We run rinse lines in electroplating shops, where operators now lift, swirl and tip wet baskets by hand.
We need a floor-standing six-axis tank handling arm, complete with gripper and basket, to take over that work.

1. Volume: 300 a year.
2. Payload 50 kg, counting gripper, basket and wet work, at a reach of 2,066 mm from the swing axis to the wrist centre. At least 20 kg of it must be work.
3. Tanks stand round the arm over an arc of 300 degrees, their centres 1.4 m from its axis. Above the pedestal top, the water stands at 650 mm and the tank rims at 750 mm.
4. The basket's rim goes 50 mm under water. Its bottom must clear the tank rims by 100 mm. A loaded swing of 90 degrees takes 1.5 s at most.
5. Under water the basket swirls through at least 300 degrees. Out of it, the basket tilts until its axis is level.
6. Tank openings are 600 mm square. The basket keeps parts down to 5 mm and is empty of water within 2 s of leaving it.
7. It picks up a basket standing 4 mm out of place, and never drops one when power or air fails.
8. Rinse water is near neutral, up to 40 °C. Drives and electrics are to IP56, the wrist to IP67.
9. Our pedestal tops are 850 mm across, with a central drain and M16 threads at (±290, ±28), (±266, 0) and (0, ±320) mm. The site hoist lifts 800 kg.
10. Our cabinet has six 380 V drives. Its cables end in keyed M50 power and M25 signal plugs. Air is 6 bar in 8 mm tube.
11. The tool flange follows ISO 9409-1-100-6-M8, for other grippers.
12. After a stop, a fitter must be able to free any axis by hand, but no single fault may release a brake.

## Design

## What the tanks ask of the arm

The hanging basket's bottom lies 892 mm below the wrist centre. To clear the tank rims, the wrist must rise to 1,742 mm above the pedestal. With the shoulder 160 mm out and 610 mm up, that point is 1,680 mm from the shoulder. Links of 800 and 1,106 mm reach 1,906 mm, so the arm is still bent there. Fully stretched, it gives 160 + 800 + 1,106 = 2,066 mm.

The hardest static case is a loaded basket with its axis level. Gripper and basket weigh about 29 kg, 2 kg of it for the basket's screen, and 21 kg of work lies on the floor of the basket. Their common centre is (27 × 0.55 + 2 × 0.6 + 21 × 0.89) / 50 = 0.69 m from the wrist centre, which makes 340 N m.

## Keeping motors and cables away from the water

| Choice | Taken | Alternative, and why it loses |
|---|---|---|
| J1 drive | Motor 150 mm off the axis, hollow reducer | A motor on the axis blocks the way of the cables, which would then wrap round the turret |
| J3 drive | Motor and reducer in the elbow | A linkage from the turret takes 36 kg off the elbow, but saves J2 only 36 × 9.81 × 0.8 = 283 N m and adds pivots in the splash |
| J5 and J6 motors | Behind the elbow | At the wrist, 7.2 kg sits 1.4 m further out, which costs J2 another 7.2 × 9.81 × 1.4 = 99 N m and puts plugs over the tanks |
| Grip | Four jaws spread under the rim | Open hooks hold a hanging basket, but lose it when it tilts |

## Six axes, need against supply

| Axis | Need, N m | Rated, N m | Source |
|---|---|---|---|
| J1 | 1,070: 90° in 1.5 s with 0.4 s ramps, about 300 kg m² | 1,960 | 28 N m motor, 140:1, held to the reducer's rating |
| J2 | 50 × 9.81 × 2.60 = 1,275, plus about 1,600 of own weight | 3,780 | 28 N m, 159:1 |
| J3 | 50 × 9.81 × 1.80 = 883, plus about 300 | 1,560 | 11.5 N m, 171:1 |
| J4, J5 | 340, plus about 12 of the wrist's own weight | 365 | 3.2 N m, 144:1 and 152:1 |
| J6 | Work slid to one side: 21 × 9.81 × 0.2 = 41 | 150 | 3.2 N m, 63:1 |

The inertia and own weights are estimates. The J4 reducer's bearings also carry the stretched forearm: about 940 N m of tilt against 1,764.

The lower arm is an iron box about 210 × 130 mm with 10 mm walls. J2's peak of 9,400 N m bends it with about 27 MPa.

J1 to J3 run onto pressed steel pins with polyurethane buffers. At J1, 4,900 N m at 216 mm gives 22.7 kN, and the 28 mm pin sees about 380 MPa against a yield of 750. That is a slow run-on. At 128 degrees a second the swing brings 0.5 × 300 × 2.23² = 750 J. Stopped within the buffer's 5 mm, that means about 150 kN, which bends the pin, so J1 needs a shock absorber with a longer stroke before release. The wrist axes have soft limits only.

## Two shafts through one forearm

J5 turns a 25 mm tube. J6 turns a 12 mm rod inside it. Both pass through the hollow J4 reducer. Supported only at its ends, the rod would whirl at about 930 rpm, yet it runs at 3,000. Two bronze bushes cut its span to a third, which raises the limit ninefold to about 8,400 rpm.

The nose bearing alone locates the tube. The other two float, because the aluminium arm grows about 0.4 mm more than the steel tube in 30 K. At the wrist, mitre gears turn the corners, and three spur gears carry J6 past the J5 joint.

## A grip that needs no air to hold

A 100 mm cylinder at 3 bar pushes with 2.36 kN and spreads the jaws through 80 mm links. A 15 degree ramp on each claw draws the rim 2 mm into two rubber pads: 2 × 2 × 90 = 360 N per jaw. The ramp ends in a flat land, so the load stands square to the jaw's travel. A valve with two coils keeps its position when power fails. Its hood has open corners, which let the exhaust air out but also water in. The valve itself is therefore protected to IP66, with silencers on its exhausts.

Four tapered locators enter notches in the rim and catch an offset of 5.3 mm. The cylinder's nose stays 109 mm above the water when the basket is down.

The basket has 644 wall slots of 2 × 44 mm (567 cm²) and about 530 cm² of 4 mm slots in its floor. Full, it holds 59 litres, more than the arm may carry. It must therefore rise slowly, in about 2.5 s, so that the water runs out as it leaves the tank.

With the axis level, parts would slide over the rim's 23 mm lip and out through the open lid. A screen with 4 mm slots closes the basket 3 mm below the locators. It lies on a ledge in the shell, held by four thumb screws, and weighs about 2 kg with them and the ledge. The 6 litres above it run off through its 459 cm² in about 0.5 s, while the basket is still rising.

## Pieces at 300 a year

Sand casting suits the large hollow shapes at this volume. It asks for 1.5 degrees of draft on most faces, 3 mm of stock on machined faces and openings for the cores.

| Pieces | Material | Process |
|---|---|---|
| Base, turret, lower arm | Ductile iron, for stiffness | Cored sand casting, milled |
| Elbow, gear case, motor housing, rear cover, forearm, fork | Aluminium A356, for low mass | Sand casting, milled |
| Mounting plate | Steel S235 | Plasma cut, drilled |
| Spur gears | 16MnCr5 | Turned, hobbed, case hardened |
| Tube, rod, cross shafts | Hardened shaft steel | Ground |
| Adapter, cartridges, quill | Steel C45 | Turned |
| Stop pins | 42CrMo4 | Turned |
| Lids, panel, valve box | Aluminium 5052 | Laser cut, bent where needed |
| Jaws, lid, basket | Stainless 304 | Laser cut; jaws milled, shell rolled and welded |
| Jaw guides, soles, locators | Acetal | Milled, laser cut, turned |

Motors with brakes and encoders, reducers, mitre gears, bearings, seals, cylinder and valve are bought.

## Lines that twist instead of bend

Seven lines rise through a 66 mm pipe on the J1 axis. Below it they hang in a free loop, 1.0 to 1.2 m long from their clamp in the base to the turret's roof. Laid untwisted at mid range, they twist by at most 170 degrees a metre; the cable allows 180. At J3 the harness leaves on the joint's own axis and returns in a loop of 600 mm. Also laid at mid range, it twists by 105 / 0.6 = 175 degrees a metre, so it must not be laid shorter. Two air tubes run outside along the forearm.

The connector panel carries the brake release board. By hand, a brake opens only while the cabinet's service supply is on and two buttons are held. Any of J2 to J5 can then sink under its load, so arm and basket must be slung first.

## Building and servicing it

The turret, with the J1 reducer, is lowered over the pipe and bolted from inside the base. Next come the main motors, the lower arm and the elbow, which is built aside. The drive tube goes in from behind, before the forearm, and the rod from the nose. The fork, wrist gears, covers and gripper follow.

Gear rooms have grease plugs for changing the grease. The encoder cell is changed from outside. Notches on each joint set the zeros.

## Verdict on the brief

| Need | Verdict |
|---|---|
| 300 a year | Processes suit six a week over 50 weeks; the suppliers' capacity is to be confirmed |
| 50 kg at 2,066 mm | Reach met, and load met by rated torque at J1, J2, J3 and J6; J4 and J5 to be tested, with only about 4% left by estimate when the basket is level; if weighing shows less, they need stronger motors |
| 20 kg of work | To be weighed; estimate 21 kg |
| 300° arc | Met, 340° |
| Dip and lift | Met at 1.4 m: of 1,906 mm the lift takes 1,680 and the dip 1,357, with J5 at 103° of 120° at most |
| 90° in 1.5 s | To be tested |
| Swirl, tilt | Swirl met, 370° against 300°; J5's ±120° reach level, but the torque to hold it is to be tested |
| 600 mm openings | Met, basket 502 mm across |
| Parts of 5 mm | Met upright and level, widest slot 4 mm in wall, floor and screen |
| Drained in 2 s | To be tested, estimate 1.2 s |
| 4 mm pick-up error | Met, 5.3 mm |
| No drop | To be tested |
| Rinse water to 40 °C | Met: what dips is stainless steel, bronze, acetal and EPDM rubber |
| IP56, IP67 | To be tested; the gripper valve, which water can reach, is bought to IP66, no less than IP56 in either digit; the orders for motors, plugs, panel sockets and glands must name a class too, and the brake release board, bare in a base with an open 18 mm drain hole, needs a sealed housing |
| Pedestal, plugs, air, flange | Met: 750 mm plate on 850, 18 mm holes at the eight threads and the drain; M50 and M25 sockets; 8 mm union; six M8 on 100 mm |
| 800 kg hoist | To be weighed; estimate 640 kg, perhaps near 700 |
| Brake release | To be tested, once every single fault of board and cabinet has been worked through |

I accept these trade-offs, but for the one left open:
- The air tubes hold J4 to ±120 degrees and J6 to ±185.
- At top speed the J1 to J3 motors turn at 2,800 to 3,000 rpm against a rated 1,500, and those of J4 and J5 at 5,600 and 5,300 against 3,000, so torque there must be tested. This stays open: the motors' torque curves must cover the cycle, or the top speeds come down.
- In a hard stop of 2.8 g, the gripper's lid sees an estimated 165 MPa at a post's edge against a yield of 210.
- To load the basket, four thumb screws are undone and its screen is lifted out.

design.py (build123d, millimetres) builds the pieces and their assembly, and ends with product, the parts list, where each made piece names the folder of its shop programs. Its other words: bodies: what moves as one, the first standing still; joins: how the copies of a body hold; joints: a tree, each at 0 in the pose drawn; loops: pins that close a linkage; couples: gears, screws, belts and cables; cables: drawn only; order: each copy with the way it comes from, and how far; show: about six seconds of the product at work; stands: false if it is held, hung or bolted down; mounted: what a wall, door or bench holds; yearly: how many are made in a year; spec: the ratings, loads, sizes and flows of such a product; drives: what moves each axis; tools: tool points with their payload. Part 1 of 6:

FILE: design.py
"""Six-axis arm, 50 kg at 2066 mm, with a gripper and a basket for an electroplating line."""
import math
from functools import cache
from typing import NamedTuple

from build123d import *


# ---------------------------------------------------------------- axes and links
PLATE_D, PLATE_T = 750, 30
SHOULDER_X, SHOULDER_Z = 160, 610  # J2, from J1 and from the floor
ARM_L = 800  # J2 to J3
ELBOW_UP = 115  # J3 to the forearm's axis
FOREARM_L = 1100  # J3 to the wrist centre
FLANGE_X = 195  # wrist centre to the tool flange
POSE = dict(J1=-30, J2=6.5, J3=14, J4=-46, J5=52, J6=30)
TRAVEL = dict(J1=(-260, 80), J2=(-90, 120), J3=(-140, 70), J4=(-360, 360), J5=(-120, 120), J6=(-360, 360))

# ---------------------------------------------------------------- shop practice and standards
DRAFT, STOCK, SPOT, PRINT = 1.5, 3, 2, 50  # sand castings: degrees, machining stock, depth of a spot face, length of a core print
BLEND_R = 5  # inside corners of the base, the lower arm and the gear case
FIT = 0.03  # play of a pilot in its bore, off the pilot
PRESS, NEEDLE_PRESS = 0.015, 0.03  # interference of a ball bearing's seat, and of a drawn cup's
SLIDE = 0.02  # play of a floating bearing in its seat
BACKLASH = 0.06  # off each tooth
POINT = math.tan(math.radians(20))  # height of a 140 degree drill point, a radius
PITCH = {3: 0.5, 4: 0.7, 5: 0.8, 6: 1, 8: 1.25, 10: 1.5, 12: 1.75, 16: 2, 20: 2.5}
CLEAR = {3: 3.4, 4: 4.5, 5: 5.5, 6: 6.6, 8: 9, 10: 11, 12: 13.5, 16: 17.5, 20: 22}
HEAD = {3: 5.5, 4: 7, 5: 8.5, 6: 10, 8: 13, 10: 16, 12: 18, 16: 24, 20: 30}  # ISO 4762
HEX_KEY = {3: 2.5, 4: 3, 5: 4, 6: 5, 8: 6, 10: 8, 12: 10, 16: 14, 20: 17}
KEY = {4: (4, 2.5, 1.8), 5: (5, 3, 2.3), 6: (6, 3.5, 2.8), 10: (8, 5, 3.3)}  # DIN 6885: height, depth in shaft, depth in hub
BEARING = {"608": (8, 22, 7), "6001": (12, 28, 8), "6005": (25, 47, 12), "6010": (50, 80, 16), "6812": (60, 78, 10)}
DOWEL_L = {6: 16, 8: 16, 10: 20}  # ISO 2338
DIAMOND_PRESS, DIAMOND_PLAY, DIAMOND_LAND = 0.03, 0.06, 1  # a diamond pin: interference of its shank (u6), play of its head, width of the head's two lands
NOTCH_W, NOTCH_DEPTH = 6, 4


# ---------------------------------------------------------------- faces, named by the way they look
def up(x=0, y=0, z=0):
    return Plane((x, y, z), (1, 0, 0), (0, 0, 1))


def down(x=0, y=0, z=0):
    return Plane((x, y, z), (1, 0, 0), (0, 0, -1))


def near(x=0, y=0, z=0):
    return Plane((x, y, z), (1, 0, 0), (0, -1, 0))


def far(x=0, y=0, z=0):
    return Plane((x, y, z), (1, 0, 0), (0, 1, 0))


def front(x=0, y=0, z=0):
    return Plane((x, y, z), (0, 1, 0), (1, 0, 0))


def back(x=0, y=0, z=0):
    return Plane((x, y, z), (0, 1, 0), (-1, 0, 0))


FLIP = Rot(180, 0, 0)


def polar(r, angle):
    return r * math.cos(math.radians(angle)), r * math.sin(math.radians(angle))


def circle(d, count, start=None):
    """A bolt circle; it straddles the x axis unless a start angle is given."""
    return tuple(polar(d / 2, (180 / count if start is None else start) + k * 360 / count) for k in range(count))


def grid(x, y):
    return (x, y), (-x, y), (-x, -y), (x, -y)


def mirrored(spots):
    """The same spots, seen from the opposite face."""
    return tuple((x, -y) for x, y in spots)


# ---------------------------------------------------------------- outlines: a belt round wheels (x, y, r), anticlockwise; r < 0 is a hollow
def corners(*points):
    """Wheels that round the corners (x, y, r) of an anticlockwise polygon."""
    wheels = []
    for before, (x, y, r), after in zip(points[-1:] + points[:-1], points, points[1:] + points[:1]):
        a, b = (Vector(p[0] - x, p[1] - y).normalized() for p in (before, after))
        centre = Vector(x, y) + (a + b).normalized() * (r / math.sin(math.radians(a.get_angle(b)) / 2))
        wheels.append((centre.X, centre.Y, math.copysign(r, b.cross(a).Z)))
    return tuple(wheels)


def box(x0, x1, y0, y1, r):
    return corners((x0, y0, r), (x1, y0, r), (x1, y1, r), (x0, y1, r))


def centred(w, h, r):
    return box(-w / 2, w / 2, -h / 2, h / 2, r)


def octagon(w, h, cut, r):
    x, y = w / 2, h / 2
    return corners(*[(a, b, r) for a, b in ((x, cut - y), (x, y - cut), (x - cut, y), (cut - x, y), (-x, y - cut), (-x, cut - y), (cut - x, -y), (x - cut, -y))])


def inset(wheels, by):
    return tuple((x, y, r - by) for x, y, r in wheels)


def belt_arcs(wheels):
    """Start, middle and end of the belt's arc on each wheel."""
    normals = [math.atan2(b[1] - a[1], b[0] - a[0]) - math.acos((a[2] - b[2]) / math.dist(a[:2], b[:2])) for a, b in zip(wheels, wheels[1:] + wheels[:1])]
    arcs = []
    for (x, y, r), start, end in zip(wheels, normals[-1:] + normals[:-1], normals):
        sweep = (end - start) % math.tau if r > 0 else -((start - end) % math.tau)
        arcs.append([(x + r * math.cos(start + sweep * f), y + r * math.sin(start + sweep * f)) for f in (0, 0.5, 1)])
    return arcs


def outline(wheels):
    if len(wheels) == 1:
        return Face(Wire.make_circle(wheels[0][2], up(*wheels[0][:2])))
    arcs, edges = belt_arcs(wheels), []
    for arc, following in zip(arcs, arcs[1:] + arcs[:1]):
        edges.append(Edge.make_three_point_arc(*arc))
        if math.dist(arc[2], following[0]) > 1e-4:
            edges.append(Edge.make_line(arc[2], following[0]))
    return Face(Wire(edges))


def polygon(points):
    """A face through points (x, y), or (x, y, r) for a rounded corner."""
    face = Face(Wire.make_polygon([p[:2] for p in points]))
    for x, y, r in (p for p in points if len(p) > 2):
        face = face.fillet_2d(r, [face.vertices().sort_by_distance((x, y, 0))[0]])
    return face


# ---------------------------------------------------------------- bodies
def spun(points, on=Plane.XY):
    """A profile (radius, height) turned about the normal of a plane."""
    return Solid.revolve(Plane.XZ * polygon(points), 360, Axis.Z).moved(on.location)


def rod(d, z0, z1, on=Plane.XY, at=(0, 0)):
    return Solid.make_cylinder(d / 2, z1 - z0).moved(on.location * Pos(*at, z0))


def sleeve(bore, d, z0, z1, on=Plane.XY):
    return spun([(bore / 2, z0), (d / 2, z0), (d / 2, z1), (bore / 2, z1)], on)


def prism(wheels, z0, z1, on=Plane.XY):
    return Solid.extrude(outline(wheels), (0, 0, z1 - z0)).moved(on.location * Pos(0, 0, z0))


def brick(x0, x1, y0, y1, z0, z1):
    return Solid.make_box(x1 - x0, y1 - y0, z1 - z0, up(x0, y0, z0))


def slab(wheels, parting, above, below=0, edge=0, draft=DRAFT):
    """An outline drawn from the parting plane to one or both sides, with draft and rounded end edges."""
    halves = []
    for height, way in ((above, 1), (below, -1)):
        if height:
            half = Solid.extrude_taper(outline(wheels), Vector(0, 0, height), draft)
            if edge:
                half = half.fillet(edge, half.edges().group_by(Axis.Z)[-1])
            halves.append(half if way > 0 else half.mirror(Plane.XY))
    whole = halves[0].fuse(halves[1]) if len(halves) > 1 else halves[0]
    return whole.moved(parting.location)


def web(wheels, on, z0, z1, pull):
    """A plate that stands across the parting plane: z0 to z1 thick there, thinner toward its rim along the pull ("x" or "y" of its outline)."""
    reach = 200
    thin = reach * math.tan(math.radians(DRAFT))
    roof = polygon([(0, z0), (reach, z0 + thin), (reach, z1 - thin), (0, z1), (-reach, z1 - thin), (-reach, z0 + thin)])
    wedge = Solid.extrude(Plane.XZ.offset(-2 * reach) * roof, (0, -4 * reach, 0)).rotate(Axis.Z, 90 if pull == "y" else 0)
    return (prism(wheels, z0 - 1, z1 + 1) & wedge).solid().moved(on.location)


def end_draft(on, r):
    """What lies beyond the stock of an end face that stands across the parting; the pull is the plane's y."""
    high = 2 * STOCK - 0.1
    low = high - (r + 1) * math.tan(math.radians(1.1))
    roof = polygon([(-r - 1, low), (0, high), (r + 1, low), (r + 1, 30), (-r - 1, 30)])
    return Solid.extrude(Plane.YZ.offset(-r - 1) * roof, (2 * r + 2, 0, 0)).moved(on.location)


def blended(casting):
    """The casting with a blend in every inside corner."""
    solid, sides = casting.solid(), {}
    for face in solid.faces():
        for edge in face.edges():
            sides.setdefault(edge, []).append(face)

    def hollow(edge, faces):
        a, b = (face.normal_at(edge @ 0.5) for face in faces)
        return a.dot(b) < 0.95 and solid.is_inside(edge @ 0.5 + (a - b).normalized() * 0.1)
    return solid.fillet(BLEND_R, [edge for edge, faces in sides.items() if len(faces) == 2 and hollow(edge, faces)])


def hexagon(across, z0, z1):
    return Solid.extrude(polygon(circle(across / math.cos(math.pi / 6), 6, 0)), (0, 0, z1 - z0)).moved(Pos(0, 0, z0))


# ---------------------------------------------------------------- machined features; each lies on a face whose normal points at the tool
class Seat(NamedTuple):
    """A round face or bore, from `above` its plane to `depth` below. lead: chamfer of a fit."""
    name: str
    on: Plane
    d: float
    depth: float = 0
    above: float = 0
    lead: float = 0

    def solids(self):
        r, c = self.d / 2, self.lead
        mouth = [(r, -c), (r + c, 0), (0, 0)] if c else [(r, self.above), (0, self.above)]
        return [spun([(0, -self.depth), (r, -self.depth), *mouth], self.on)]


class Pad(NamedTuple):
    """A face, pocket or window inside an outline."""
    name: str
    on: Plane
    wheels: tuple
    depth: float = 0
    above: float = 0

    def solids(self):
        return [prism(self.wheels, -self.depth, self.above, self.on)]


class Holes(NamedTuple):
    """kind: drill, ream, spot (flat bottom) or tap (depth is the full thread; the core hole goes three pitches further)."""
    name: str
    on: Plane
    spots: tuple
    d: float
    depth: float
    kind: str = "drill"
    above: float = 0
    fine: float = 0

    @property
    def pitch(self):
        return self.fine or PITCH[self.d]

    @property
    def core(self):
        return round(self.d - self.pitch + 0.001, 1) if self.kind == "tap" else self.d

    @property
    def drilled(self):
        return self.depth + (3 * self.pitch if self.kind == "tap" else 0)

    def places(self, lift=0):
        return [self.on.location * Pos(x, y, lift) for x, y in self.spots]

    def solids(self):
        r, core = self.d / 2, self.core / 2
        step = [(core, -self.depth), (r, -self.depth)] if self.kind == "tap" else []
        tip = 0 if self.kind == "spot" else core * POINT
        hole = spun([(0, -self.drilled - tip), (core, -self.drilled), *step, (r, self.above), (0, self.above)])
        return [hole.moved(at) for at in self.places()]


def tapped(name, on, spots, d, depth, **more):
    return Holes(name, on, spots, d, depth, "tap", **more)


def passing(name, on, spots, screw, depth, **more):
    return Holes(name, on, spots, CLEAR[screw], depth + 0.5, **more)


def head_seats(name, on, spots, screw, above):
    """Counterbores or spot faces whose floor is the plane."""
    return Holes(name, on, spots, HEAD[screw] + (1 if screw < 8 else 2), 0, "spot", above)


def dowel_holes(name, on, spots, d):
    """Blind, for half a dowel and the reamer's lead."""
    return Holes(name, on, spots, d, DOWEL_L[d] / 2 + 2, "ream")


def plug_tap(name, on, depth, spots=((0, 0),)):
    """For a grease plug. Each gear room has two: new grease goes in at one and drives the old out at the other."""
    return tapped(name, on, spots, PLUG_D, depth, fine=PLUG_PITCH)


def faced(holes, above, d=24):
    """Holes in a cast wall, each with its spot face."""
    return [Holes(f"face for the {holes.name}", holes.on, holes.spots, d, 0, "spot", above), holes]


def zero_notch(on, angle, r0, r1, above=0):
    """A radial slot. With an axis at zero a flat gauge slips into the slots of both its links, and the encoder is set."""
    return Pad("zero notch", on, tuple((*polar(r, angle), NOTCH_W / 2) for r in (r0, r1)), NOTCH_DEPTH, above)


def machine(features):
    """Cuts the features from the part that is being built."""
    for feature in features:
        add(feature.solids(), mode=Mode.SUBTRACT)


# ---------------------------------------------------------------- gears and keys
def half_tooth(module, teeth, r):
    """Half the angle that an involute tooth of 20 degrees takes at radius r."""
    pitch_r, alpha = module * teeth / 2, math.radians(20)
    roll = math.acos(min(1, pitch_r * math.cos(alpha) / r))
    return (math.pi * module / 2 - BACKLASH) / (2 * pitch_r) + math.tan(alpha) - alpha - math.tan(roll) + roll


def tooth_gaps(module, teeth):
    """What the hob takes from the blank: a ring with the toothed outline as its hole. A tooth stands on +x."""
    pitch_r = module * teeth / 2
    radii, edges = (pitch_r - 1.25 * module, pitch_r, pitch_r + 1.1 * module), []

    def flank(k, side):
        return [polar(r, k * 360 / teeth + side * math.degrees(half_tooth(module, teeth, r))) for r in radii]

    for k in range(teeth):
        rise, fall = flank(k, -1), flank(k, 1)[::-1]
        edges += [Edge.make_three_point_arc(*rise), Edge.make_line(rise[2], fall[0]), Edge.make_three_point_arc(*fall), Edge.make_line(fall[2], flank(k + 1, -1)[0])]
    return Face(Wire.make_circle(pitch_r + 2 * module), [Wire(edges)])


def meshed(first, first_teeth, second, second_teeth):
    """The place `second`, turned about its z axis until its teeth fall into the gaps of the gear at `first`."""
    def bearing_of(other, seen_from):
        p = (seen_from.inverse() * other * Pos(0, 0, 1)).position
        return math.degrees(math.atan2(p.Y, p.X))

    pitch = 360 / second_teeth
    return second * Rot(0, 0, (bearing_of(first, second) - pitch / 2 + bearing_of(second, first) * first_teeth / second_teeth) % pitch)


class Key(NamedTuple):
    """A parallel key on the +x side of a shaft along z."""
    shaft: float
    w: float
    length: float
    z: float  # its middle

    @property
    def floor(self):
        return self.shaft / 2 - KEY[self.w][1]

    @property
    def roof(self):
        return self.shaft / 2 + KEY[self.w][2]

    @property
    def place(self):
        return Plane((self.floor, 0, self.z), (0, 0, 1), (1, 0, 0)).location

    @property
    def slot(self):
        r, half = self.w / 2, (self.length - self.w) / 2
        return Pad("keyway", Plane(self.place), ((-half, 0, r), (half, 0, r)), above=KEY[self.w][1])

    def groove(self, z0, z1):
        return brick(0, self.roof, -self.w / 2, self.w / 2, z0, z1)


# ================================================================ bought units
class Motor(NamedTuple):
    """AC servo motor with brake and absolute encoder. The flange's face is z = 0, the shaft points to +z, the sockets to +x."""
    frame: float
    flange: float
    body: float
    cap: float
    spigot: float
    spigot_h: float
    pcd: float
    screw: float
    shaft_l: float
    key: Key
    end_screw: float
    cord: float
    plugs: tuple  # thread of the power and of the encoder socket

    @property
    def spots(self):
        return circle(self.pcd, 4)

    @property
    def o_ring(self):
        return round(self.spigot + 1), self.cord

    @property
    def sockets(self):
        """Where the power plug and the encoder plug seat."""
        return [Plane((self.frame / 2 + 4, y * self.frame, self.plugs[0] - self.body), (0, 0, 1), (1, 0, 0)) for y in (-0.17, 0.19)]


BIG_MOTOR = Motor(180, 20, 295, 66, 114.3, 4, 200, 12, 79, Key(35, 10, 50, 48), 12, 3, (28, 16))
MID_MOTOR = Motor(130, 13, 152, 25, 110, 5, 145, 8, 55, Key(22, 6, 32, 35), 8, 2, (23, 16))
SMALL_MOTOR = Motor(80, 8, 142, 23, 70, 3, 90, 6, 35, Key(19, 6, 20, 22), 6, 1.5, (17, 12))
SOCKET_L = 10


@cache
def make_motor(m):
    notch = m.frame / 2 - m.pcd / 2 * math.sqrt(0.5) + HEAD[m.screw] / 2 + 1.5
    with BuildPart() as motor:
        add(prism(centred(m.frame, m.frame, m.screw), -m.flange, 0))
        add(prism(centred(m.frame - 4, m.frame - 4, m.screw), -0.7 * m.body, -m.flange))  # stator
        brake = prism(centred(m.frame - 1, m.frame - 1, m.screw), -m.body, -0.7 * m.body)
        add(brake.chamfer(m.screw / 2, None, brake.edges().group_by(Axis.Z)[0]))
        for x, y in grid(m.frame / 2, m.frame / 2):  # the corners are fluted for the flange screws
            add(prism(centred(2 * notch, 2 * notch, HEAD[m.screw] / 2 + 1.5), -m.body, -m.flange, up(x, y)), mode=Mode.SUBTRACT)
        add(spun([(0, -m.body - m.cap), (0.27 * m.frame, -m.body - m.cap, m.screw / 2), (0.29 * m.frame, -m.body), (0, -m.body)]))  # encoder
        add(sleeve(0.54 * m.frame, m.frame, 0, 1, up(z=-m.body - m.cap // 2)), mode=Mode.SUBTRACT)  # seam of its cap
        with Locations((0, 0, -m.body - m.cap)), GridLocations(0.1 * m.frame, 0, 3, 1):  # ribs on its end
            Box(0.03 * m.frame, 0.36 * m.frame, 2)
        with Locations((0, 0, -0.45 * m.body)):  # rating plates
            Box(m.frame - 2, 0.36 * m.frame, 0.22 * m.body)
        add(prism(centred(m.frame + 2, m.frame + 2, 1), 0, 1, up(z=-0.75 * m.body)) - prism(centred(m.frame - 3, m.frame - 3, m.screw), -m.body, 0), mode=Mode.SUBTRACT)  # seam of the brake's cover
        add(rod(m.spigot - FIT, 0, m.spigot_h))
        for socket, d in zip(m.sockets, m.plugs):
            add([prism(centred(d + 4, d + 4, 2), -8, 0, socket), rod(d, 0, SOCKET_L, socket)])
        bore, cord = m.o_ring
        add(sleeve(bore, bore + 2.7 * cord, -0.8 * cord, 0), mode=Mode.SUBTRACT)
        add([rod(CLEAR[m.screw], -m.flange, 0, at=p) for p in m.spots], mode=Mode.SUBTRACT)
        add(rod(m.key.shaft + 0.1, -m.body / 2, m.spigot_h), mode=Mode.SUBTRACT)
    return motor.part


def shaft_end_tap(m):
    return tapped("shaft end", up(z=m.shaft_l), ((0, 0),), m.end_screw, 2.4 * m.end_screw)


@cache
def make_motor_shaft(m):
    r = (m.key.shaft - FIT / 2) / 2
    with BuildPart() as shaft:
        add(spun([(0, 0.1 - m.body / 2), (r, 0.1 - m.body / 2), (r, m.shaft_l - 0.5), (r - 0.5, m.shaft_l), (0, m.shaft_l)]))
        machine([m.key.slot, shaft_end_tap(m)])
    return shaft.part


def plug_outlet(d):
    return front(1.1 * d, 0, 17 + 0.4 * d)


@cache
def make_plug(d):
    """Keyed angle plug; its coupling nut runs on the socket's thread."""
    with BuildPart() as plug:
        top = 20 + 0.8 * d
        add(spun([(d / 2, 0), (d / 2 + 2.5, 0), (d / 2 + 2.5, 14), (d / 2, 16), (d / 2, top, 2), (0, top), (0, SOCKET_L + 1), (d / 2, SOCKET_L + 1)]))
        add(rod(0.75 * d, -d, 0, plug_outlet(d)))
    return plug.part


class Reducer(NamedTuple):
    """Two-stage cycloidal reducer with its own main bearings and output seal. z runs from the spigot's end toward the flange."""
    spigot: float
    seat: float  # where the flange begins
    flange_d: float
    flange_t: float
    length: float
    case_pcd: float
    case_count: int
    case_screw: float
    carrier_d: float
    face: float  # the carrier's output face
    carrier_pcd: float
    carrier_count: int
    carrier_screw: float
    bore: float
    cord: float
    dowel: float
    shear_pins: float = 0  # two dowels of this size take the places of two carrier screws

    @property
    def case_spots(self):
        return circle(self.case_pcd, self.case_count)

    @property
    def carrier_spots(self):
        if self.shear_pins:
            return tuple(p for p in circle(self.carrier_pcd, self.carrier_count + 2, 0) if abs(p[1]) > 1)
        return circle(self.carrier_pcd, self.carrier_count)

    def case_dowel(self, on):
        return dowel_holes("case dowel", on, circle(self.case_pcd, 1, 0), self.dowel)

    def carrier_dowel(self, on):
        return dowel_holes("carrier dowel", on, circle(self.carrier_pcd, 2 if self.shear_pins else 1, 0), self.shear_pins or self.dowel)

    @property
    def carrier_taps(self):
        return tapped("carrier", up(z=self.face), self.carrier_spots, self.carrier_screw, 2 * self.carrier_screw)

    @property
    def o_ring(self):
        return round(self.spigot - 1.6 * self.cord, 1), self.cord

    @property
    def o_ring_z(self):
        return self.seat / 2

    @property
    def rise(self):
        """From the case's seat to the carrier's face."""
        return self.face - self.seat


J1_RV = Reducer(310, 50, 368, 25, 94, 340, 16, 12, 250, 104, 205, 12, 12, 127, 3, 10)
J2_RV = Reducer(284, 38, 325, 25, 108, 304, 16, 12, 230, 127, 180, 12, 16, 53, 3, 10)
J3_RV = Reducer(240, 28, 280, 22, 88, 260, 12, 12, 190, 106, 145, 12, 12, 39, 3, 10)
J4_RV = Reducer(182, 22, 222, 18, 54, 204, 8, 8, 150, 64, 96, 8, 10, 49, 2, 6)  # its bearings carry the whole forearm: 1764 N m of tilt, 3528 N m for a moment
J5_RV = Reducer(136, 19, 172, 14, 52, 156, 12, 6, 116, 54, 96, 10, 8, 31, 2, 6, shear_pins=10)
J6_RV = Reducer(112, 14, 140, 14, 46, 126, 8, 6, 94, 52, 78, 6, 6, 31, 2, 6)


def main_bearings(u, play=0):
    """The pair of angular contact bearings that hold a reducer's carrier in its case, drawn as collars."""
    width = u.length // 8
    return [sleeve(u.carrier_d - 2, u.carrier_d + width + 2 * play, z - play, z + width + play) for z in (4, u.length - 8 - width)]


@cache
def make_reducer_case(u):
    r, top = (u.spigot - FIT) / 2, u.seat + u.flange_t
    neck = u.case_pcd / 2 - HEAD[u.case_screw] / 2 - 1
    with BuildPart() as case:
        add(spun([(u.carrier_d / 2 + 0.1, 0), (r - 1, 0), (r, 1), (r, u.seat), (u.flange_d / 2, u.seat), (u.flange_d / 2, top), (min(r, neck), top), (min(r, neck), u.length), (u.carrier_d / 2 + 0.1, u.length)]))
        add(sleeve(u.o_ring[0], u.spigot, u.o_ring_z - 0.7 * u.cord, u.o_ring_z + 0.7 * u.cord), mode=Mode.SUBTRACT)
        add(main_bearings(u, 0.1), mode=Mode.SUBTRACT)
        add([rod(CLEAR[u.case_screw], u.seat, top, at=p) for p in u.case_spots], mode=Mode.SUBTRACT)
        machine([u.case_dowel(down(z=u.seat))])
    return case.part


def input_bearing(u, play=0):
    """The bearing that locates a reducer's input in its carrier, drawn as a collar."""
    return sleeve(u.bore - 1, u.bore + 8 + 2 * play, 8 - play, 16 + play)


@cache
def make_reducer_carrier(u):
    r = (u.carrier_d - FIT) / 2
    with BuildPart() as carrier:
        add(spun([(u.bore / 2, 1), (r, 1), (r, u.face - 0.5), (r - 0.5, u.face), (u.bore / 2, u.face)]))
        add(main_bearings(u))
        add(input_bearing(u, 0.1), mode=Mode.SUBTRACT)
        machine([u.carrier_taps, u.carrier_dowel(up(z=u.face))])
    return carrier.part


@cache
def make_cap_screw(d, length):
    with BuildPart() as screw:
        add(spun([(0, -length), (d / 2 - 0.4, -length), (d / 2, 0.4 - length), (d / 2, 0), (HEAD[d] / 2, 0), (HEAD[d] / 2, 0.9 * d), (0.44 * HEAD[d], d), (0, d)]))
        add(hexagon(HEX_KEY[d], 0.45 * d, d), mode=Mode.SUBTRACT)
    return screw.part


@cache
def make_set_screw(d, length):
    with BuildPart() as screw:
        add(spun([(0, -length), (0.33 * d, -length), (d / 2, 0.17 * d - length), (d / 2, 0), (0, 0)]))
        add(hexagon(d / 2, -0.4 * d, 0), mode=Mode.SUBTRACT)
    return screw.part


@cache
def make_key(w, length):
    with BuildPart() as key:
        with BuildSketch():
            SlotOverall(length, w)
        extrude(amount=KEY[w][0])
    return key.part


@cache
def make_o_ring(bore, cord):
    with BuildPart() as ring:
        Torus((bore + cord) / 2, cord / 2)
    return ring.part


@cache
def make_ring(bore, d, width):
    """Washers, needle cups and other plain bought rings."""
    with BuildPart() as ring:
        add(sleeve(bore, d, 0, width))
    return ring.part


def make_bearing_ring(size, outer):
    bore, d, width = BEARING[size]
    split = bore + 0.35 * (d - bore)
    return make_ring(split + 0.6, d, width) if outer else make_ring(bore, split, width)


@cache
def make_grooved_ring(size, outer):
    """For bearings whose outer ring floats in its seat and is held by the balls alone. The row of balls is drawn as one bead on the inner ring."""
    bore, d, width = BEARING[size]
    plain = make_bearing_ring(size, outer)
    with BuildPart() as ring:
        add(plain)
        with Locations((0, 0, width / 2)):
            Torus((bore + d) / 4, 0.14 * (d - bore) + 0.05 * outer, mode=Mode.SUBTRACT if outer else Mode.ADD)
    return ring.part


@cache
def make_lip_seal(shaft, d, width):
    r, h = shaft / 2, (d - shaft) / 2
    with BuildPart() as seal:
        add(spun([(r + a * h, b * width) for a, b in ((0.2, 0), (1, 0), (1, 1), (0.75, 1), (0.75, 0.3), (0.35, 0.3), (0.35, 0.95), (0.2, 0.95), (0, 0.72), (0.2, 0.3))]))
    return seal.part


@cache
def make_threaded_fitting(d, length, across, height, bore=0):
    """Glands, sockets and air fittings: a thread below z = 0, a hexagon and a round nose above."""
    with BuildPart() as fitting:
        add([rod(d, -length, 0), hexagon(across, 0, min(height, 0.3 * across))])
        if height > 0.3 * across:
            add(spun([(0, 0), (0.47 * across, 0), (0.47 * across, height, 0.12 * across), (0, height)]))
        if bore:
            add(rod(bore, -length, height), mode=Mode.SUBTRACT)
    return fitting.part


PLUG_D, PLUG_PITCH, PLUG_L, PLUG_HEAD_D, PLUG_HEAD_H = 14, 1.5, 12, 19, 5  # stud end DIN 3852-11 form E
PLUG_TAP_L = PLUG_L + 2 * PLUG_PITCH


@cache
def make_grease_plug():
    """Its seal is captive under the head."""
    r, head = PLUG_D / 2, PLUG_HEAD_D / 2
    with BuildPart() as plug:
        add(spun([(0, -PLUG_L), (r - 1, -PLUG_L), (r, 1 - PLUG_L), (r, 0), (head, 0), (head, PLUG_HEAD_H - 1), (head - 1, PLUG_HEAD_H), (0, PLUG_HEAD_H)]))
        add(hexagon(6, -1, PLUG_HEAD_H), mode=Mode.SUBTRACT)
    return plug.part


END_CAP_T, END_CAP_GRIP = 8, 0.25  # its rubber is oversize for a bore of H8


@cache
def make_end_cap(d):
    """Rubber-covered steel cap that closes a bore."""
    r = (d + END_CAP_GRIP) / 2
    with BuildPart() as cap:
        add(spun([(0, END_CAP_T - 2), (r - 2, END_CAP_T - 2), (r - 2, 0), (r, 0), (r, END_CAP_T), (0, END_CAP_T)]))
    return cap.part


POWER_D, SIGNAL_D, MAIN_D, ENCODER_D, EARTH_D, STRAND = 14, 11, 16, 7, 4, 7.5  # cables; the four of the arm's harness lie on a square
HARNESS = tuple(zip(((-STRAND, STRAND), (-STRAND, -STRAND), (STRAND, STRAND), (STRAND, -STRAND)), (POWER_D, SIGNAL_D, SIGNAL_D, SIGNAL_D)))
LOWER_HARNESS = (*HARNESS, ((0, 0), EARTH_D))  # as far as the shoulder, the lower arm's earth wire lies between them


@cache
def make_grommet(hole, wall, cables):
    """Grips each of its cables (place, diameter)."""
    with BuildPart() as grommet:
        r = hole / 2
        add(spun([(0, -wall - 3), (r + 2, -wall - 3), (r + 2, -wall), (r, -wall), (r, 0), (r + 5, 0), (r + 5, 5, 2), (0, 5)]))
        add([rod(d, -wall - 3, 5, at=p) for p, d in cables], mode=Mode.SUBTRACT)
    return grommet.part


class Mitre(NamedTuple):
    """Hardened, lapped mitre gear with keyway and set screw hole. The cones' apex is the origin, the hub lies toward +z."""
    module: float
    teeth: int
    face: float
    hub_d: float
    nose: float
    back: float  # mounting distance
    set_z: float
    set_screw: float


BIG_MITRE = Mitre(2, 32, 12, 42, 26, 54, 45, 5)
SMALL_MITRE = Mitre(1.5, 24, 7, 24, 14, 30, 25, 4)
# Each of the six mitre gears has its own shims next to its back, picked from 0.1 to 0.9 in steps of 0.05 for contact and 0.12 of backlash.
# They move that gear alone, and are changed by loosening its set screw and sliding it off.
SHIM_T, SHIM_D = 0.5, {12: 18, 20: 28, 25: 35}  # DIN 988


def make_shim(shaft):
    return make_ring(shaft + 0.1, SHIM_D[shaft], SHIM_T)


def set_screw_tap(hub_d, bore, z, d):
    """Radial, a quarter turn from the key."""
    return tapped("set screw", far(0, hub_d / 2, z), ((0, 0),), d, (hub_d - bore) / 2 + 1.5)


@cache
def make_mitre_gear(g, key):
    s, cone = math.sqrt(0.5), g.module * g.teeth * math.sqrt(0.5)
    inner, spur_teeth = 1 - g.face / cone, g.teeth / s

    def on_back_cone(height, scale=1, turn=0):
        r, z = (cone + height) * s * scale, (cone - height) * s * scale
        return (*polar(r, turn), z)

    def flank(side, scale):
        heights = [h * g.module for h in (-1.25, -0.6, 0, 0.6, 1.2)]
        return [on_back_cone(h, scale, 180 / g.teeth + side * (180 / g.teeth - math.degrees(half_tooth(g.module, spur_teeth, cone + h)) / s)) for h in heights]

    gap = Solid.make_loft([Wire.make_polygon(flank(-1, k)[::-1] + flank(1, k)) for k in (inner - 0.05, 1.05)], ruled=True)
    rim = [on_back_cone(h * g.module, k)[::2] for h, k in ((-2, inner), (1, inner), (1, 1), (-2, 1))]
    nose_d = min(g.hub_d, key.shaft * 1.3 + 1)
    with BuildPart() as gear:
        add(spun([(key.shaft / 2, g.nose), (rim[0][0] - 0.5, g.nose), *rim, (g.hub_d / 2, rim[3][1]), (g.hub_d / 2, g.back - 1), (nose_d / 2 - 1, g.back - 1), (nose_d / 2 - 1, g.back), (key.shaft / 2, g.back)]))
        add([gap.rotate(Axis.Z, k * 360 / g.teeth) for k in range(g.teeth)], mode=Mode.SUBTRACT)
        add(key.groove(0, g.back), mode=Mode.SUBTRACT)
        machine([set_screw_tap(g.hub_d, key.shaft, g.set_z, g.set_screw)])
    return gear.part


class Gear(NamedTuple):
    """A spur gear about z: its teeth from z0 to z1, its turned profile outside and inside (radius, z; both rising in z), and what fixes it."""
    module: float
    teeth: int
    z0: float
    z1: float
    outside: tuple
    inside: tuple
    key: Key = None
    holes: tuple = ()


def tip_radius(module, teeth):
    return module * (teeth + 2) / 2


def turned(outside, inside=(), features=()):
    """A lathe piece from its outer and inner profile, both with z rising."""
    axis = ((0, outside[0][1]), (0, outside[-1][1]))
    with BuildPart() as piece:
        with BuildSketch(Plane.XZ):
            add(polygon([*outside, *(inside or axis)[::-1]]))
        revolve(axis=Axis.Z)
        machine(features)
    return piece.part


def spur_gear(g):
    with BuildPart() as gear:
        add(turned(g.outside, g.inside, g.holes))
        if g.key:
            add(g.key.groove(g.outside[0][1], g.outside[-1][1]), mode=Mode.SUBTRACT)
        extrude(up(z=g.z0) * tooth_gaps(g.module, g.teeth), amount=g.z1 - g.z0, dir=(0, 0, 1), mode=Mode.SUBTRACT)
    return gear.part


def lead_in(bore, z0, z1, c=0.5):
    """A through bore with a chamfer at each end."""
    return (bore / 2 + c, z0), (bore / 2, z0 + c), (bore / 2, z1 - c), (bore / 2 + c, z1)


def flat_piece(wheels, thickness, cuts=(), features=(), edge=0):
    """A laser-cut plate on z = 0, with round or shaped cut-outs; edge: chamfer on the top of its rim."""
    with BuildPart() as plate:
        with BuildSketch():
            add(outline(wheels))
            if cuts:
                add([outline(cut) for cut in cuts], mode=Mode.SUBTRACT)
        extrude(amount=thickness)
        if edge:
            chamfer(plate.faces().sort_by(Axis.Z)[-1].outer_wire().edges(), edge)
        machine(features)
    return plate.part


def rounds(spots, d):
    return [((x, y, d / 2),) for x, y in spots]


def motor_seat(m, on, wall, pad_stock):
    """Face, spigot recess and tapped holes for a motor."""
    return [Pad("motor face", on, centred(m.frame + 4, m.frame + 4, 11), above=pad_stock),
            Seat("motor spigot", on, m.spigot, m.spigot_h + 1, lead=0.4),
            tapped("motor screws", on, m.spots, m.screw, wall)]


@cache
def make_pin(d, length):
    with BuildPart() as pin:
        Cylinder(d / 2, length, align=(Align.CENTER, Align.CENTER, Align.MIN))
        chamfer(pin.edges().filter_by(GeomType.CIRCLE), 0.5)
    return pin.part


@cache
def make_diamond_pin(d):
    """Its round half is pressed in. The head bears on two lands along y and is relieved along x, where its hole may lie 0.15 to 0.25 off."""
    half, shank, r, land = DOWEL_L[d] / 2, (d + DIAMOND_PRESS) / 2, (d - DIAMOND_PLAY) / 2, DIAMOND_LAND / 2
    waist = land + r * math.tan(math.radians(30))
    with BuildPart() as pin:
        add(spun([(0, 0), (shank - 0.3, 0), (shank, 1), (shank, half), (r, half), (r, 2 * half - 2), (r - 0.6, 2 * half), (0, 2 * half)]))
        with BuildSketch(up(z=half)):
            Circle(d)
            add(polygon([(waist, 0), (land, r), (-land, r), (-waist, 0), (-land, -r), (land, -r)]), mode=Mode.SUBTRACT)
        extrude(amount=half, mode=Mode.SUBTRACT)
    return pin.part


@cache
def make_stud(d, length):
    with BuildPart() as stud:
        Cylinder(d / 2, length, align=(Align.CENTER, Align.CENTER, Align.MAX))
    return stud.part


# End stops of J1 to J3. A pin of quenched and tempered 42CrMo4, pressed into one link, meets a cast lug of the other about a degree past the range.
# Its buffer takes a slow run-on. The drive's peak torque and the loaded arm's weight together bend the three pins with 375, 295 and 315 MPa (yield 750),
# and press the mouths of their sockets with 190 and 175 MPa in iron (yield 320) and 120 MPa in A356-T6 (yield 180). After a crash a pin is drawn by its thread
STOP_PRESS, STOP_BOSS_R, BUFFER_T, BUFFER_L, BUFFER_GRIP = 0.06, 36, 5, 24, 0.5


class Stop(NamedTuple):
    """A stop pin: z = 0 is the mouth of its socket."""
    d: float
    depth: float
    out: float

    @property
    def outside(self):
        r = (self.d + STOP_PRESS) / 2
        return (r - 0.5, -self.depth), (r, 2 - self.depth), (r, self.out - 2), (r - 1, self.out)

    @property
    def puller_tap(self):
        return tapped("puller", up(z=self.out), ((0, 0),), 10, 16)

    def socket(self, on):
        return Seat("stop socket", on, self.d, self.depth, lead=1)


J1_STOP, J2_STOP, J3_STOP = Stop(28, 40, 48), Stop(36, 60, 34), Stop(36, 60, 64)


def stop_face(on):
    return Seat("stop face", on, 2 * STOP_BOSS_R, above=STOCK + 0.5)


@cache
def make_stop(stop):
    return turned(stop.outside, features=[stop.puller_tap])


def make_buffer(d):
    return make_ring(d - BUFFER_GRIP, d + 2 * BUFFER_T, BUFFER_L)


# ================================================================ plate and base (z = 0 is the base's mounting face)
FOOT_W, FOOT_CUT, FOOT_T = 500, 65, 24
BASE_H, BASE_R, BASE_WALL, DECK_T = 215, 203, 13, 25
BUTTRESS_L, BUTTRESS_W, BUTTRESS_H, BUTTRESS_R = 458, 220, 165, 22
HAUNCH_Z, HAUNCH_IN = 125, 20  # inside, the drum's wall thickens toward the deck, which feeds it as it freezes
ANCHORS = grid(205, 150) + grid(150, 205)
PLATE_OUTLINE = ((0, 0, PLATE_D / 2),)
PLATE_EDGE = 1  # chamfer on its rim
PLATE_HOLES = grid(290, 28) + ((266, 0), (-266, 0), (0, 320), (0, -320))
PILOT_H = 4  # how deep the large reducers' carriers sit in their links
PIPE_D, PIPE_BORE, PIPE_SEAT, PIPE_PRESS = 80, 66, 76, 0.08
J1_STOP_R, J1_LUG_W, J1_LUG_H = 216, 32, 195  # the lug stands on the far buttress
GASKET_T, GASKET_GAP = 1.5, 1.2  # flat gaskets, free and squeezed
PANEL_W, PANEL_H, PANEL_T = 190, 126, 6  # connector panel on the far side
PANEL_FACE, PANEL_WINDOW = far(0, 221, 91), centred(PANEL_W - 32, PANEL_H - 32, 11)
PANEL_TAPS = tapped("panel screws", PANEL_FACE, grid(86, 54) + ((0, 54), (0, -54)), 5, 24)
BASE_TAPS = tapped("base screws", up(z=PLATE_T), ANCHORS, 20, PLATE_T + 0.5)
BASE_DOWELS, PLATE_DOWELS = (dowel_holes("locating dowels", on, circle(470, 2, 0), 10) for on in (down(), up(z=PLATE_T)))
PLATE_CUTS = [BASE_TAPS, Holes("pedestal bolts and drain", up(z=PLATE_T), (*PLATE_HOLES, (0, 0)), 18, PLATE_T + 0.5), PLATE_DOWELS]
J1_CARRIER_HEADS = head_seats("carrier screw heads", down(z=BASE_H - DECK_T + SPOT), J1_RV.carrier_spots, 12, 4)
ANCHOR_HEADS = Holes("anchor screw heads", up(z=FOOT_T - SPOT), ANCHORS, 36, 0, "spot", 4)
ANCHOR_HOLES = passing("anchor screws", ANCHOR_HEADS.on, ANCHORS, 20, FOOT_T + STOCK)
FOOT_HOLES = Holes("fixture screws", up(z=FOOT_T), grid(170, 170), 8.5, FOOT_T + STOCK + 0.5)
J1_OUTLET_TAP = plug_tap("J1 grease outlet", back(-188, 0, BASE_H - 14.5), PLUG_TAP_L)  # drilled through the deck to the reducer's lowest point
J1_OUTLET_WAYS = [Holes("grease way", J1_OUTLET_TAP.on, ((0, 0),), 10, 138), Holes("grease well", up(-52, 0, BASE_H - PILOT_H), ((0, 0),), 12, 12)]
BASE_CLAMP_R, BASE_CLAMP_ANGLE = 120, 210  # under the deck, between two of the carrier's screws
BASE_CLAMP_TAPS = tapped("cable clamp", Plane(Rot(0, 0, BASE_CLAMP_ANGLE - 180) * down(-BASE_CLAMP_R, 0, BASE_H - DECK_T).location), ((-36, 0), (36, 0)), 6, 12)
EARTH_TAP = tapped("earth screw", down(-40, 135, BASE_H - DECK_T + SPOT), ((0, 0),), 6, 13)
EARTH_LUG_T, EARTH_WASHER_T = 1.3, 0.7
BASE_CUTS = [
    Seat("mounting face", down(), 640, above=STOCK + 0.5),
    J1_CARRIER_HEADS,
    *faced(EARTH_TAP, 4), BASE_CLAMP_TAPS, BASE_DOWELS,
    Seat("deck", up(z=BASE_H), 390, above=STOCK + 0.5),
    Seat("carrier pilot", up(z=BASE_H), J1_RV.carrier_d, PILOT_H, lead=1),
    Seat("pipe seat", up(z=BASE_H - PILOT_H), PIPE_SEAT, DECK_T, lead=1),
    passing("carrier screws", up(z=BASE_H - PILOT_H), J1_RV.carrier_spots, 12, DECK_T),
    ANCHOR_HEADS,
    ANCHOR_HOLES, FOOT_HOLES,
    J1_RV.carrier_dowel(up(z=BASE_H - PILOT_H)), zero_notch(up(z=BASE_H), 135, 178, 194),
    *faced(J1_OUTLET_TAP, 6), *J1_OUTLET_WAYS,
    Pad("panel face", PANEL_FACE, centred(PANEL_W + 2, PANEL_H + 2, 11), above=9),
    Pad("panel window", PANEL_FACE, PANEL_WINDOW, depth=24),
    PANEL_TAPS,
]


def make_plate():
    return flat_piece(PLATE_OUTLINE, PLATE_T, features=PLATE_CUTS, edge=PLATE_EDGE)


@cache
def base_outside():
    floor = up(z=-STOCK)
    with BuildPart() as base:
        add(slab(octagon(FOOT_W, FOOT_W, FOOT_CUT, 14), floor, FOOT_T + STOCK, edge=4, draft=3))
        add(spun([(0, 0), (BASE_R, 0), (BASE_R - 12, BASE_H + STOCK, 6), (0, BASE_H + STOCK)]))
        for buttress in (centred(BUTTRESS_L, BUTTRESS_W, BUTTRESS_R), centred(BUTTRESS_W, BUTTRESS_L, BUTTRESS_R)):
            add(slab(buttress, floor, BUTTRESS_H + STOCK, edge=8))
        add(blended(base.part), mode=Mode.REPLACE)
        add(slab(box(-J1_LUG_W / 2, J1_LUG_W / 2, BASE_R - 20, J1_STOP_R + 8, 5), up(z=BUTTRESS_H - 9), J1_LUG_H - BUTTRESS_H + 9, edge=2))  # stop lug
    return base.part


@cache
def base_core():
    roof, inside = BASE_H - DECK_T, BASE_R - BASE_WALL
    l, w, ceiling, r = (size - BASE_WALL for size in (BUTTRESS_L / 2, BUTTRESS_W / 2, BUTTRESS_H, BUTTRESS_R))
    bevel = spun([(0, 0), (inside, 0), (inside - HAUNCH_IN, HAUNCH_IN), (0, HAUNCH_IN)], up(z=ceiling - 1))  # where a buttress's roof meets the drum
    with BuildPart() as core:
        add(spun([(0, -PRINT), (inside - 3, -PRINT), (inside, -STOCK), (inside - 7, HAUNCH_Z), (inside - HAUNCH_IN, roof, BLEND_R), (0, roof)]))
        for room in (centred(2 * l, 2 * w, r), box(-w, w, -l, l - 7, r)):  # the far wall is thicker, for the panel's screws
            add(slab(room, up(z=-STOCK), ceiling + STOCK, PRINT / 2, edge=4))
        add([bevel & brick(-x, x, -y, y, 0, roof) for x, y in ((l, w - r), (w - r, l))])
    return core.part


def make_base():
    with BuildPart() as base:
        add(base_outside())
        add(base_core(), mode=Mode.SUBTRACT)
        machine(BASE_CUTS)
    return base.part


# Sockets for the cabinet's cables, and the brake release board behind them
POWER_INLET = tapped("power socket", up(-46, 20, PANEL_T), ((0, 0),), 50, PANEL_T + 0.5, fine=1.5)
SIGNAL_INLET = tapped("signal socket", up(12, 20, PANEL_T), ((0, 0),), 25, PANEL_T + 0.5, fine=1.5)
AIR_INLET = tapped("air inlet", up(40, 36, PANEL_T), ((0, 0),), 14, PANEL_T + 0.5, fine=1.5)
CELL_TAP = tapped("cell holder", up(60, 10, PANEL_T), ((0, 0),), 20, PANEL_T + 0.5, fine=1.5)
BOARD_W, BOARD_H, BOARD_T, BOARD_Y, BOARD_GAP = 140, 38, 1.6, -25, 8
BOARD, BOARD_HOLES = centred(BOARD_W, BOARD_H, 2), grid(64, 14)
BUTTONS = tuple((x, -4) for x in range(-45, 46, 15))  # on the board: enable, and J1 to J6
BRAKE_PLUGS, SERVICE_PLUG, BACKUP_PLUG = tuple((x - 3.1, 13) for x, _ in BUTTONS[1:]), (-61, 2), (62, 1.5)  # under it
CELL_PADS = (46, -12), (41.8, -12)  # for the cell holder's leads, plus and minus
BOARD_TAPS = tapped("board posts", up(0, BOARD_Y, PANEL_T), BOARD_HOLES, 3, PANEL_T + 0.5)
BUTTON_Y = BOARD_Y + BUTTONS[0][1]
BUTTON_WINDOW, BUTTON_COVER, BUTTON_COVER_T = centred(104, 16, 4), centred(126, 30, 4), 5  # covered, so that no splash gets in and no knock releases a brake
FOAM_T, FOAM_GAP = 3, 2
BUTTON_TAPS = tapped("button cover screws", up(0, BUTTON_Y, PANEL_T), ((-57.5, 0), (57.5, 0)), 4, PANEL_T + 0.5)
PANEL_CUTS = [POWER_INLET, SIGNAL_INLET, AIR_INLET, CELL_TAP, BOARD_TAPS, BUTTON_TAPS]


def make_panel():
    return flat_piece(centred(PANEL_W, PANEL_H, 11), PANEL_T, rounds(PANEL_TAPS.spots, CLEAR[5]) + [tuple((x, y + BUTTON_Y, r) for x, y, r in BUTTON_WINDOW)], PANEL_CUTS)


def make_panel_gasket():
    return flat_piece(centred(PANEL_W, PANEL_H, 11), GASKET_T, [PANEL_WINDOW, *rounds(PANEL_TAPS.spots, CLEAR[5])])


def make_button_cover():
    return flat_piece(BUTTON_COVER, BUTTON_COVER_T, rounds(BUTTON_TAPS.spots, CLEAR[4]))


def make_button_gasket():
    return flat_piece(BUTTON_COVER, FOAM_T, [BUTTON_WINDOW, *rounds(BUTTON_TAPS.spots, CLEAR[4])])


# The encoders' cell is changed from outside, with the controller on: its holder's cap unscrews by hand. z = 0 on the panel's face
CELL_D, CELL_L, CELL_MOUTH, CELL_CAP_L, CELL_CAP_THREAD, CELL_CAP_PITCH = 14.5, 50.5, 12, 8, 18, 1
CELL_Z, CELL_FLANGE = CELL_MOUTH - CELL_L, CELL_MOUTH - CELL_CAP_L
CELL_NOSE_L = CELL_CAP_L - 1  # the cap seals on the holder's flange
CELL_TAGS, CELL_TAG_Z = ((4, 0), (-4, 0)), CELL_Z - 12


def make_cell_holder():
    with BuildPart() as holder:
        add([rod(CELL_CAP_THREAD, CELL_Z - 7, CELL_FLANGE + CELL_NOSE_L), rod(CELL_TAP.d, -10, 0), hexagon(24, 0, CELL_FLANGE)])
        add(rod(CELL_D + 0.4, CELL_Z - 4, CELL_MOUTH), mode=Mode.SUBTRACT)
        add([rod(8, CELL_Z - 5, CELL_Z), *[rod(2, CELL_TAG_Z, CELL_Z - 5, at=p) for p in CELL_TAGS]])
    return holder.part


def make_cell_cap():
    with BuildPart() as cap:
        add(spun([(CELL_CAP_THREAD / 2, CELL_FLANGE), (11.5, CELL_FLANGE), (11.5, CELL_MOUTH + 4, 1.5), (0, CELL_MOUTH + 4), (0, CELL_MOUTH), (CELL_CAP_THREAD / 2, CELL_MOUTH)]))
        add([rod(3, 0, CELL_MOUTH + 5, at=p) for p in circle(24.6, 12)], mode=Mode.SUBTRACT)
    return cap.part


def make_cell():
    return turned(((CELL_D / 2, 0), (CELL_D / 2, CELL_L - 1), (2.5, CELL_L - 1), (2.5, CELL_L)))


def make_earth_lug():
    with BuildPart() as lug:
        add([sleeve(6.4, 13, 0, EARTH_LUG_T), rod(5, 0, 10, at=(8, 0))])
    return lug.part


CLAMP_POST_L, CLAMP_L, CLAMP_T = 90, 30, 26
CLAMP_POST_OUTSIDE, CLAMP_POST_INSIDE = ((9, 0), (9, CLAMP_POST_L)), ((CLEAR[8] / 2, 0), (CLEAR[8] / 2, CLAMP_POST_L))
BASE_CLAMP_W, BASE_CLAMP_T = 86, 60
HARNESS_XY, MAIN_XY, ENCODER_XY = (0, 10), (-8, -18), (10, -19)  # how the seven lines lie together, from the base's clamp to the turret's roof
BUNDLE = {"main": (MAIN_XY, MAIN_D), "encoder": (ENCODER_XY, ENCODER_D),
          **{name: ((HARNESS_XY[0] + x, HARNESS_XY[1] + y), d) for name, ((x, y), d) in zip(("power", "signal", "valve", "air", "earth"), LOWER_HARNESS)}}


@cache
def make_clamp_post():
    return turned(CLAMP_POST_OUTSIDE, CLAMP_POST_INSIDE)


def cable_clamp(width, height, cables, taps):
    """Split plastic blocks that grip cables (x, height over the middle, diameter), which run along y."""
    with BuildPart() as clamp:
        add(prism(centred(width, CLAMP_L, 2), 0, height))
        add([rod(d, -CLAMP_L, CLAMP_L, far(x, 0, height / 2 + z)) for x, z, d in cables], mode=Mode.SUBTRACT)
        add([rod(CLEAR[taps.d], 0, height, at=p) for p in taps.spots], mode=Mode.SUBTRACT)
    return clamp.part

def make_base_clamp():
    """J1 twists the cables between here and the turret's roof, and not at their sockets."""
    return cable_clamp(BASE_CLAMP_W, BASE_CLAMP_T, [(y, x, d) for (x, y), d in BUNDLE.values()], BASE_CLAMP_TAPS)


def make_board():
    return flat_piece(BOARD, BOARD_T, rounds(BOARD_HOLES, 3.2))


def make_board_post():
    with BuildPart() as post:
        add([hexagon(5.5, -BOARD_GAP, 0), rod(3, 0, 5)])
        add(rod(3, -BOARD_GAP, -1), mode=Mode.SUBTRACT)
    return post.part


# ================================================================ turret (z from the floor; x toward the shoulder)
SKIRT_R, SKIRT_Z, DRUM_R, DRUM_TOP = 222, 250, 200, 412
J1_SEAT_Z = PLATE_T + BASE_H - PILOT_H + J1_RV.rise
J1_MODULE, J1_PINION_TEETH, J1_WHEEL_TEETH = 2.5, 24, 96
J1_MOTOR_XY = polar(J1_MODULE * (J1_PINION_TEETH + J1_WHEEL_TEETH) / 2, 245.5)
TOWER_TOP, TOWER_NEAR, ROOF_Z, TURRET_WALL = 490, 238, 468, 12
TOWER = box(-164, 72, 312, TOWER_TOP + 9, 20)
SHOULDER_R = 170
J1_MOTOR_FACE = up(*J1_MOTOR_XY, TOWER_TOP)
J1_CASE_FACE = down(z=J1_SEAT_Z)
J2_MOTOR_FACE = near(SHOULDER_X, -15, SHOULDER_Z)
J2_CASE_FACE = far(SHOULDER_X, 70, SHOULDER_Z)
J2_STOP_R, J2_LUG_ANGLE, J2_STOP_PAST = 197, 24, 20
J2_STOPS = tuple(polar(J2_STOP_R, a + J2_LUG_ANGLE - 90) for a in (TRAVEL["J2"][0] - J2_STOP_PAST, TRAVEL["J2"][1] + J2_STOP_PAST))
SEAL_D, SEAL_W = 100, 10
JUNCTION_FACE = near(-150, 3 - TOWER_NEAR, 397)
J1_CASE_TAPS = tapped("J1 case screws", J1_CASE_FACE, J1_RV.case_spots, 12, 23)
J2_CASE_TAPS = tapped("J2 case screws", J2_CASE_FACE, J2_RV.case_spots, 12, 23)
J1_MOTOR_SEAT = motor_seat(BIG_MOTOR, J1_MOTOR_FACE, 24, 10)
J2_MOTOR_SEAT = motor_seat(BIG_MOTOR, J2_MOTOR_FACE, 26, STOCK + 0.5)
JUNCTION_TAPS = tapped("junction box screws", JUNCTION_FACE, ((22, 36), (22, -36), (50, 0)), 6, 14)
J1_STOP_FACE = down(J1_STOP_R, 0, SKIRT_Z)
J2_STOP_FACES = [Plane(J2_CASE_FACE.location * Pos(x, y)) for x, y in J2_STOPS]
J2_ZERO, J3_ZERO = 22.5, 60  # where the zero notches lie, below the horizontal
J1_PLUG_TAP = plug_tap("J1 grease plugs", up(-120, 20, TOWER_TOP), 26, ((0, 0), (0, -42)))
J2_PLUG_TAP = plug_tap("J2 grease plugs", J2_MOTOR_FACE, 27, ((0, 106), (0, -106)))
QUILL_D, QUILL_FLANGE, QUILL_FROM, QUILL_SEAT = 96, 104, 5, 9  # below the J1 motor's face
PIPE_WAY = Seat("pipe way", down(z=ROOF_Z + 2 + SEAL_W), PIPE_D + 4, 21)
TURRET_CUTS = [
    Seat("skirt", down(z=SKIRT_Z), 2 * J1_STOP_R + 70, above=6),
    Seat("J1 case seat", down(z=SKIRT_Z), J1_RV.flange_d + 4, J1_SEAT_Z - SKIRT_Z),
    Seat("J1 case pilot", J1_CASE_FACE, J1_RV.spigot, J1_RV.seat + 2, lead=1),
    Seat("seal face", down(z=ROOF_Z + 2), SEAL_D + 10, above=5),
    Seat("seal seat", down(z=ROOF_Z + 2), SEAL_D, SEAL_W, lead=1),
    PIPE_WAY,
    J1_CASE_TAPS, J1_RV.case_dowel(J1_CASE_FACE), J1_STOP.socket(J1_STOP_FACE), zero_notch(down(z=SKIRT_Z), -135, 184, SKIRT_R + 2),
    *J1_MOTOR_SEAT,
    Seat("quill flange", J1_MOTOR_FACE.offset(-QUILL_FROM), QUILL_FLANGE + 1, QUILL_SEAT - QUILL_FROM),
    Seat("quill seat", J1_MOTOR_FACE.offset(-QUILL_SEAT), QUILL_D, 18, lead=0.5),
    *faced(J1_PLUG_TAP, 10, 26),
    Pad("J2 case seat", J2_CASE_FACE, ((0, 0, SHOULDER_R + 2), (*J2_STOPS[1], 28), (-64, 168, 14), (*J2_STOPS[0], 28)), above=40),
    Seat("J2 case pilot", J2_CASE_FACE, J2_RV.spigot, J2_RV.seat + 2, lead=1),
    J2_CASE_TAPS, J2_RV.case_dowel(J2_CASE_FACE), zero_notch(J2_CASE_FACE, J2_ZERO, 158, SHOULDER_R + 2),
    *[cut for on in J2_STOP_FACES for cut in (stop_face(on), J2_STOP.socket(on))],
    *J2_MOTOR_SEAT,
    Seat("input gear way", J2_MOTOR_FACE.offset(-5), 64, 22),
    *faced(J2_PLUG_TAP, 4),
    Pad("junction box face", JUNCTION_FACE, box(-30, 70, -80, 80, 11), above=4),
    JUNCTION_TAPS,
]


@cache
def turret_outside():
    x, z, r = SHOULDER_X, SHOULDER_Z, SHOULDER_R
    with BuildPart() as turret:
        add(spun([(0, SKIRT_Z - 10), (SKIRT_R, SKIRT_Z - 10), (SKIRT_R, 271, 4), (210, 274, 3), (210, 298, 4), (DRUM_R, 301, 3), (DRUM_R, DRUM_TOP, 30), (0, DRUM_TOP + 8)]))
        add(end_draft(down(z=SKIRT_Z), SKIRT_R), mode=Mode.SUBTRACT)
        add(sleeve(2 * DRUM_R - 10, 2 * DRUM_R + 12, 280, 340) & slab(box(124, 196, 285, 334, 10), near(), 180))  # pad on the drum
        add(sleeve(2 * DRUM_R - 10, 2 * SKIRT_R + 8, SKIRT_Z, 290) & slab(box(122, 178, SKIRT_Z + 1, 283, 8), near(), 195))  # lug on the skirt
        add(slab(TOWER, near(), TOWER_NEAR, 68, edge=8))
        add(slab(box(-32, 54, 412, 482, 10), near(0, 2 - TOWER_NEAR), 6, edge=2, draft=10))  # pad on the tower
        add(slab(((x, z, r), (20, 440, -45), (80, 365, 15), (150, 365, 30)), near(), 11, 73, edge=4))  # shoulder, on its web
        add(slab(((x, z, 128),), near(), 18, edge=4, draft=8))  # motor boss
        add(slab(corners((50, 385, 12), (160, 385, 12), (168, 478, 14), (50, 478, 12)), near(), 105, edge=8, draft=2))  # gusset under the motor
        add(slab(box(x + 102, x + 166, z, z + 58, 12), near(), 125, 40, edge=5))  # guard horn
        add(slab(box(x + 112, x + 176, z - 4, z + 84, 14), near(), 34, 62, edge=5, draft=3))  # its root, across the shoulder's rim
        for a, b in J2_STOPS:
            add(slab(((x + 0.8 * a, z - 0.8 * b, STOP_BOSS_R + 2), (x + a, z - b, STOP_BOSS_R)), near(), 6, J2_CASE_FACE.origin.Y + SPOT, edge=2))
        add(slab(box(DRUM_R - 12, J1_STOP_R + 29, SKIRT_Z - 5, 322, 6), near(), 31, 31, edge=3, draft=2))  # boss of the J1 stop
        add(spun([(0, -63), (118, -63, 8), (120, -37), (138, -37, 4), (139, STOCK + 1), (0, STOCK + 1)], J2_CASE_FACE), mode=Mode.SUBTRACT)
    return turret.part


@cache
def turret_core():
    with BuildPart() as core:
        add(spun([(0, SKIRT_Z - 75), (183, SKIRT_Z - 68), (183, J1_SEAT_Z - STOCK), (152, J1_SEAT_Z - STOCK), (152, 342, 5), (DRUM_R - TURRET_WALL, 344, 5), (DRUM_R - TURRET_WALL, DRUM_TOP - TURRET_WALL, 18), (0, DRUM_TOP - 4)]))
        add(slab(box(-164 + TURRET_WALL, 72 - TURRET_WALL, 337, ROOF_Z, 14), near(), TOWER_NEAR - 15, 56, edge=5, draft=0.5))
        add(slab(corners((40, 380, 8), (148, 380, 8), (152, 440, 8), (40, 440, 8)), near(), 92, 40, edge=5, draft=1))
        add(slab(corners((120, 384, 8), (174, 384, 8), (180, 440, 8), (120, 436, 8)), near(), 0, 57, edge=5, draft=1))  # hollows the shoulder's web
    return core.part


def make_turret():
    with BuildPart() as turret:
        add(turret_outside())
        add(turret_core(), mode=Mode.SUBTRACT)
        machine(TURRET_CUTS)
    return turret.part


PIPE_Z, PIPE_FOOT = PLATE_T + BASE_H - PILOT_H, 18
PIPE_L = PIPE_WAY.on.origin.Z + 1 - PIPE_Z
PIPE_OUTSIDE = ((PIPE_SEAT / 2 - 0.5, -PIPE_FOOT), ((PIPE_SEAT + PIPE_PRESS) / 2, 2 - PIPE_FOOT), ((PIPE_SEAT + PIPE_PRESS) / 2, 0), (PIPE_D / 2, 0), (PIPE_D / 2, PIPE_L - 5), (PIPE_D / 2 - 2, PIPE_L))
PIPE_INSIDE = lead_in(PIPE_BORE, -PIPE_FOOT, PIPE_L, 1.5)


def make_cable_pipe():
    return turned(PIPE_OUTSIDE, PIPE_INSIDE)


BUNG_L = 18
BUNG_Z = PIPE_WAY.on.origin.Z + PIPE_WAY.depth - BUNG_L


def make_pipe_bung():
    """Split rubber seal in the turret's roof. It stands proud over the pipe's mouth and sheds the drips; the pipe's foot is open to the drain."""
    with BuildPart() as bung:
        add(rod(PIPE_WAY.d + 4, 0, BUNG_L))
        add([rod(d, 0, BUNG_L, at=p) for p, d in BUNDLE.values()], mode=Mode.SUBTRACT)
    return bung.part


J1_HUB_OUT, J1_HUB_PILOT, J1_FACE = 7, 92, 26
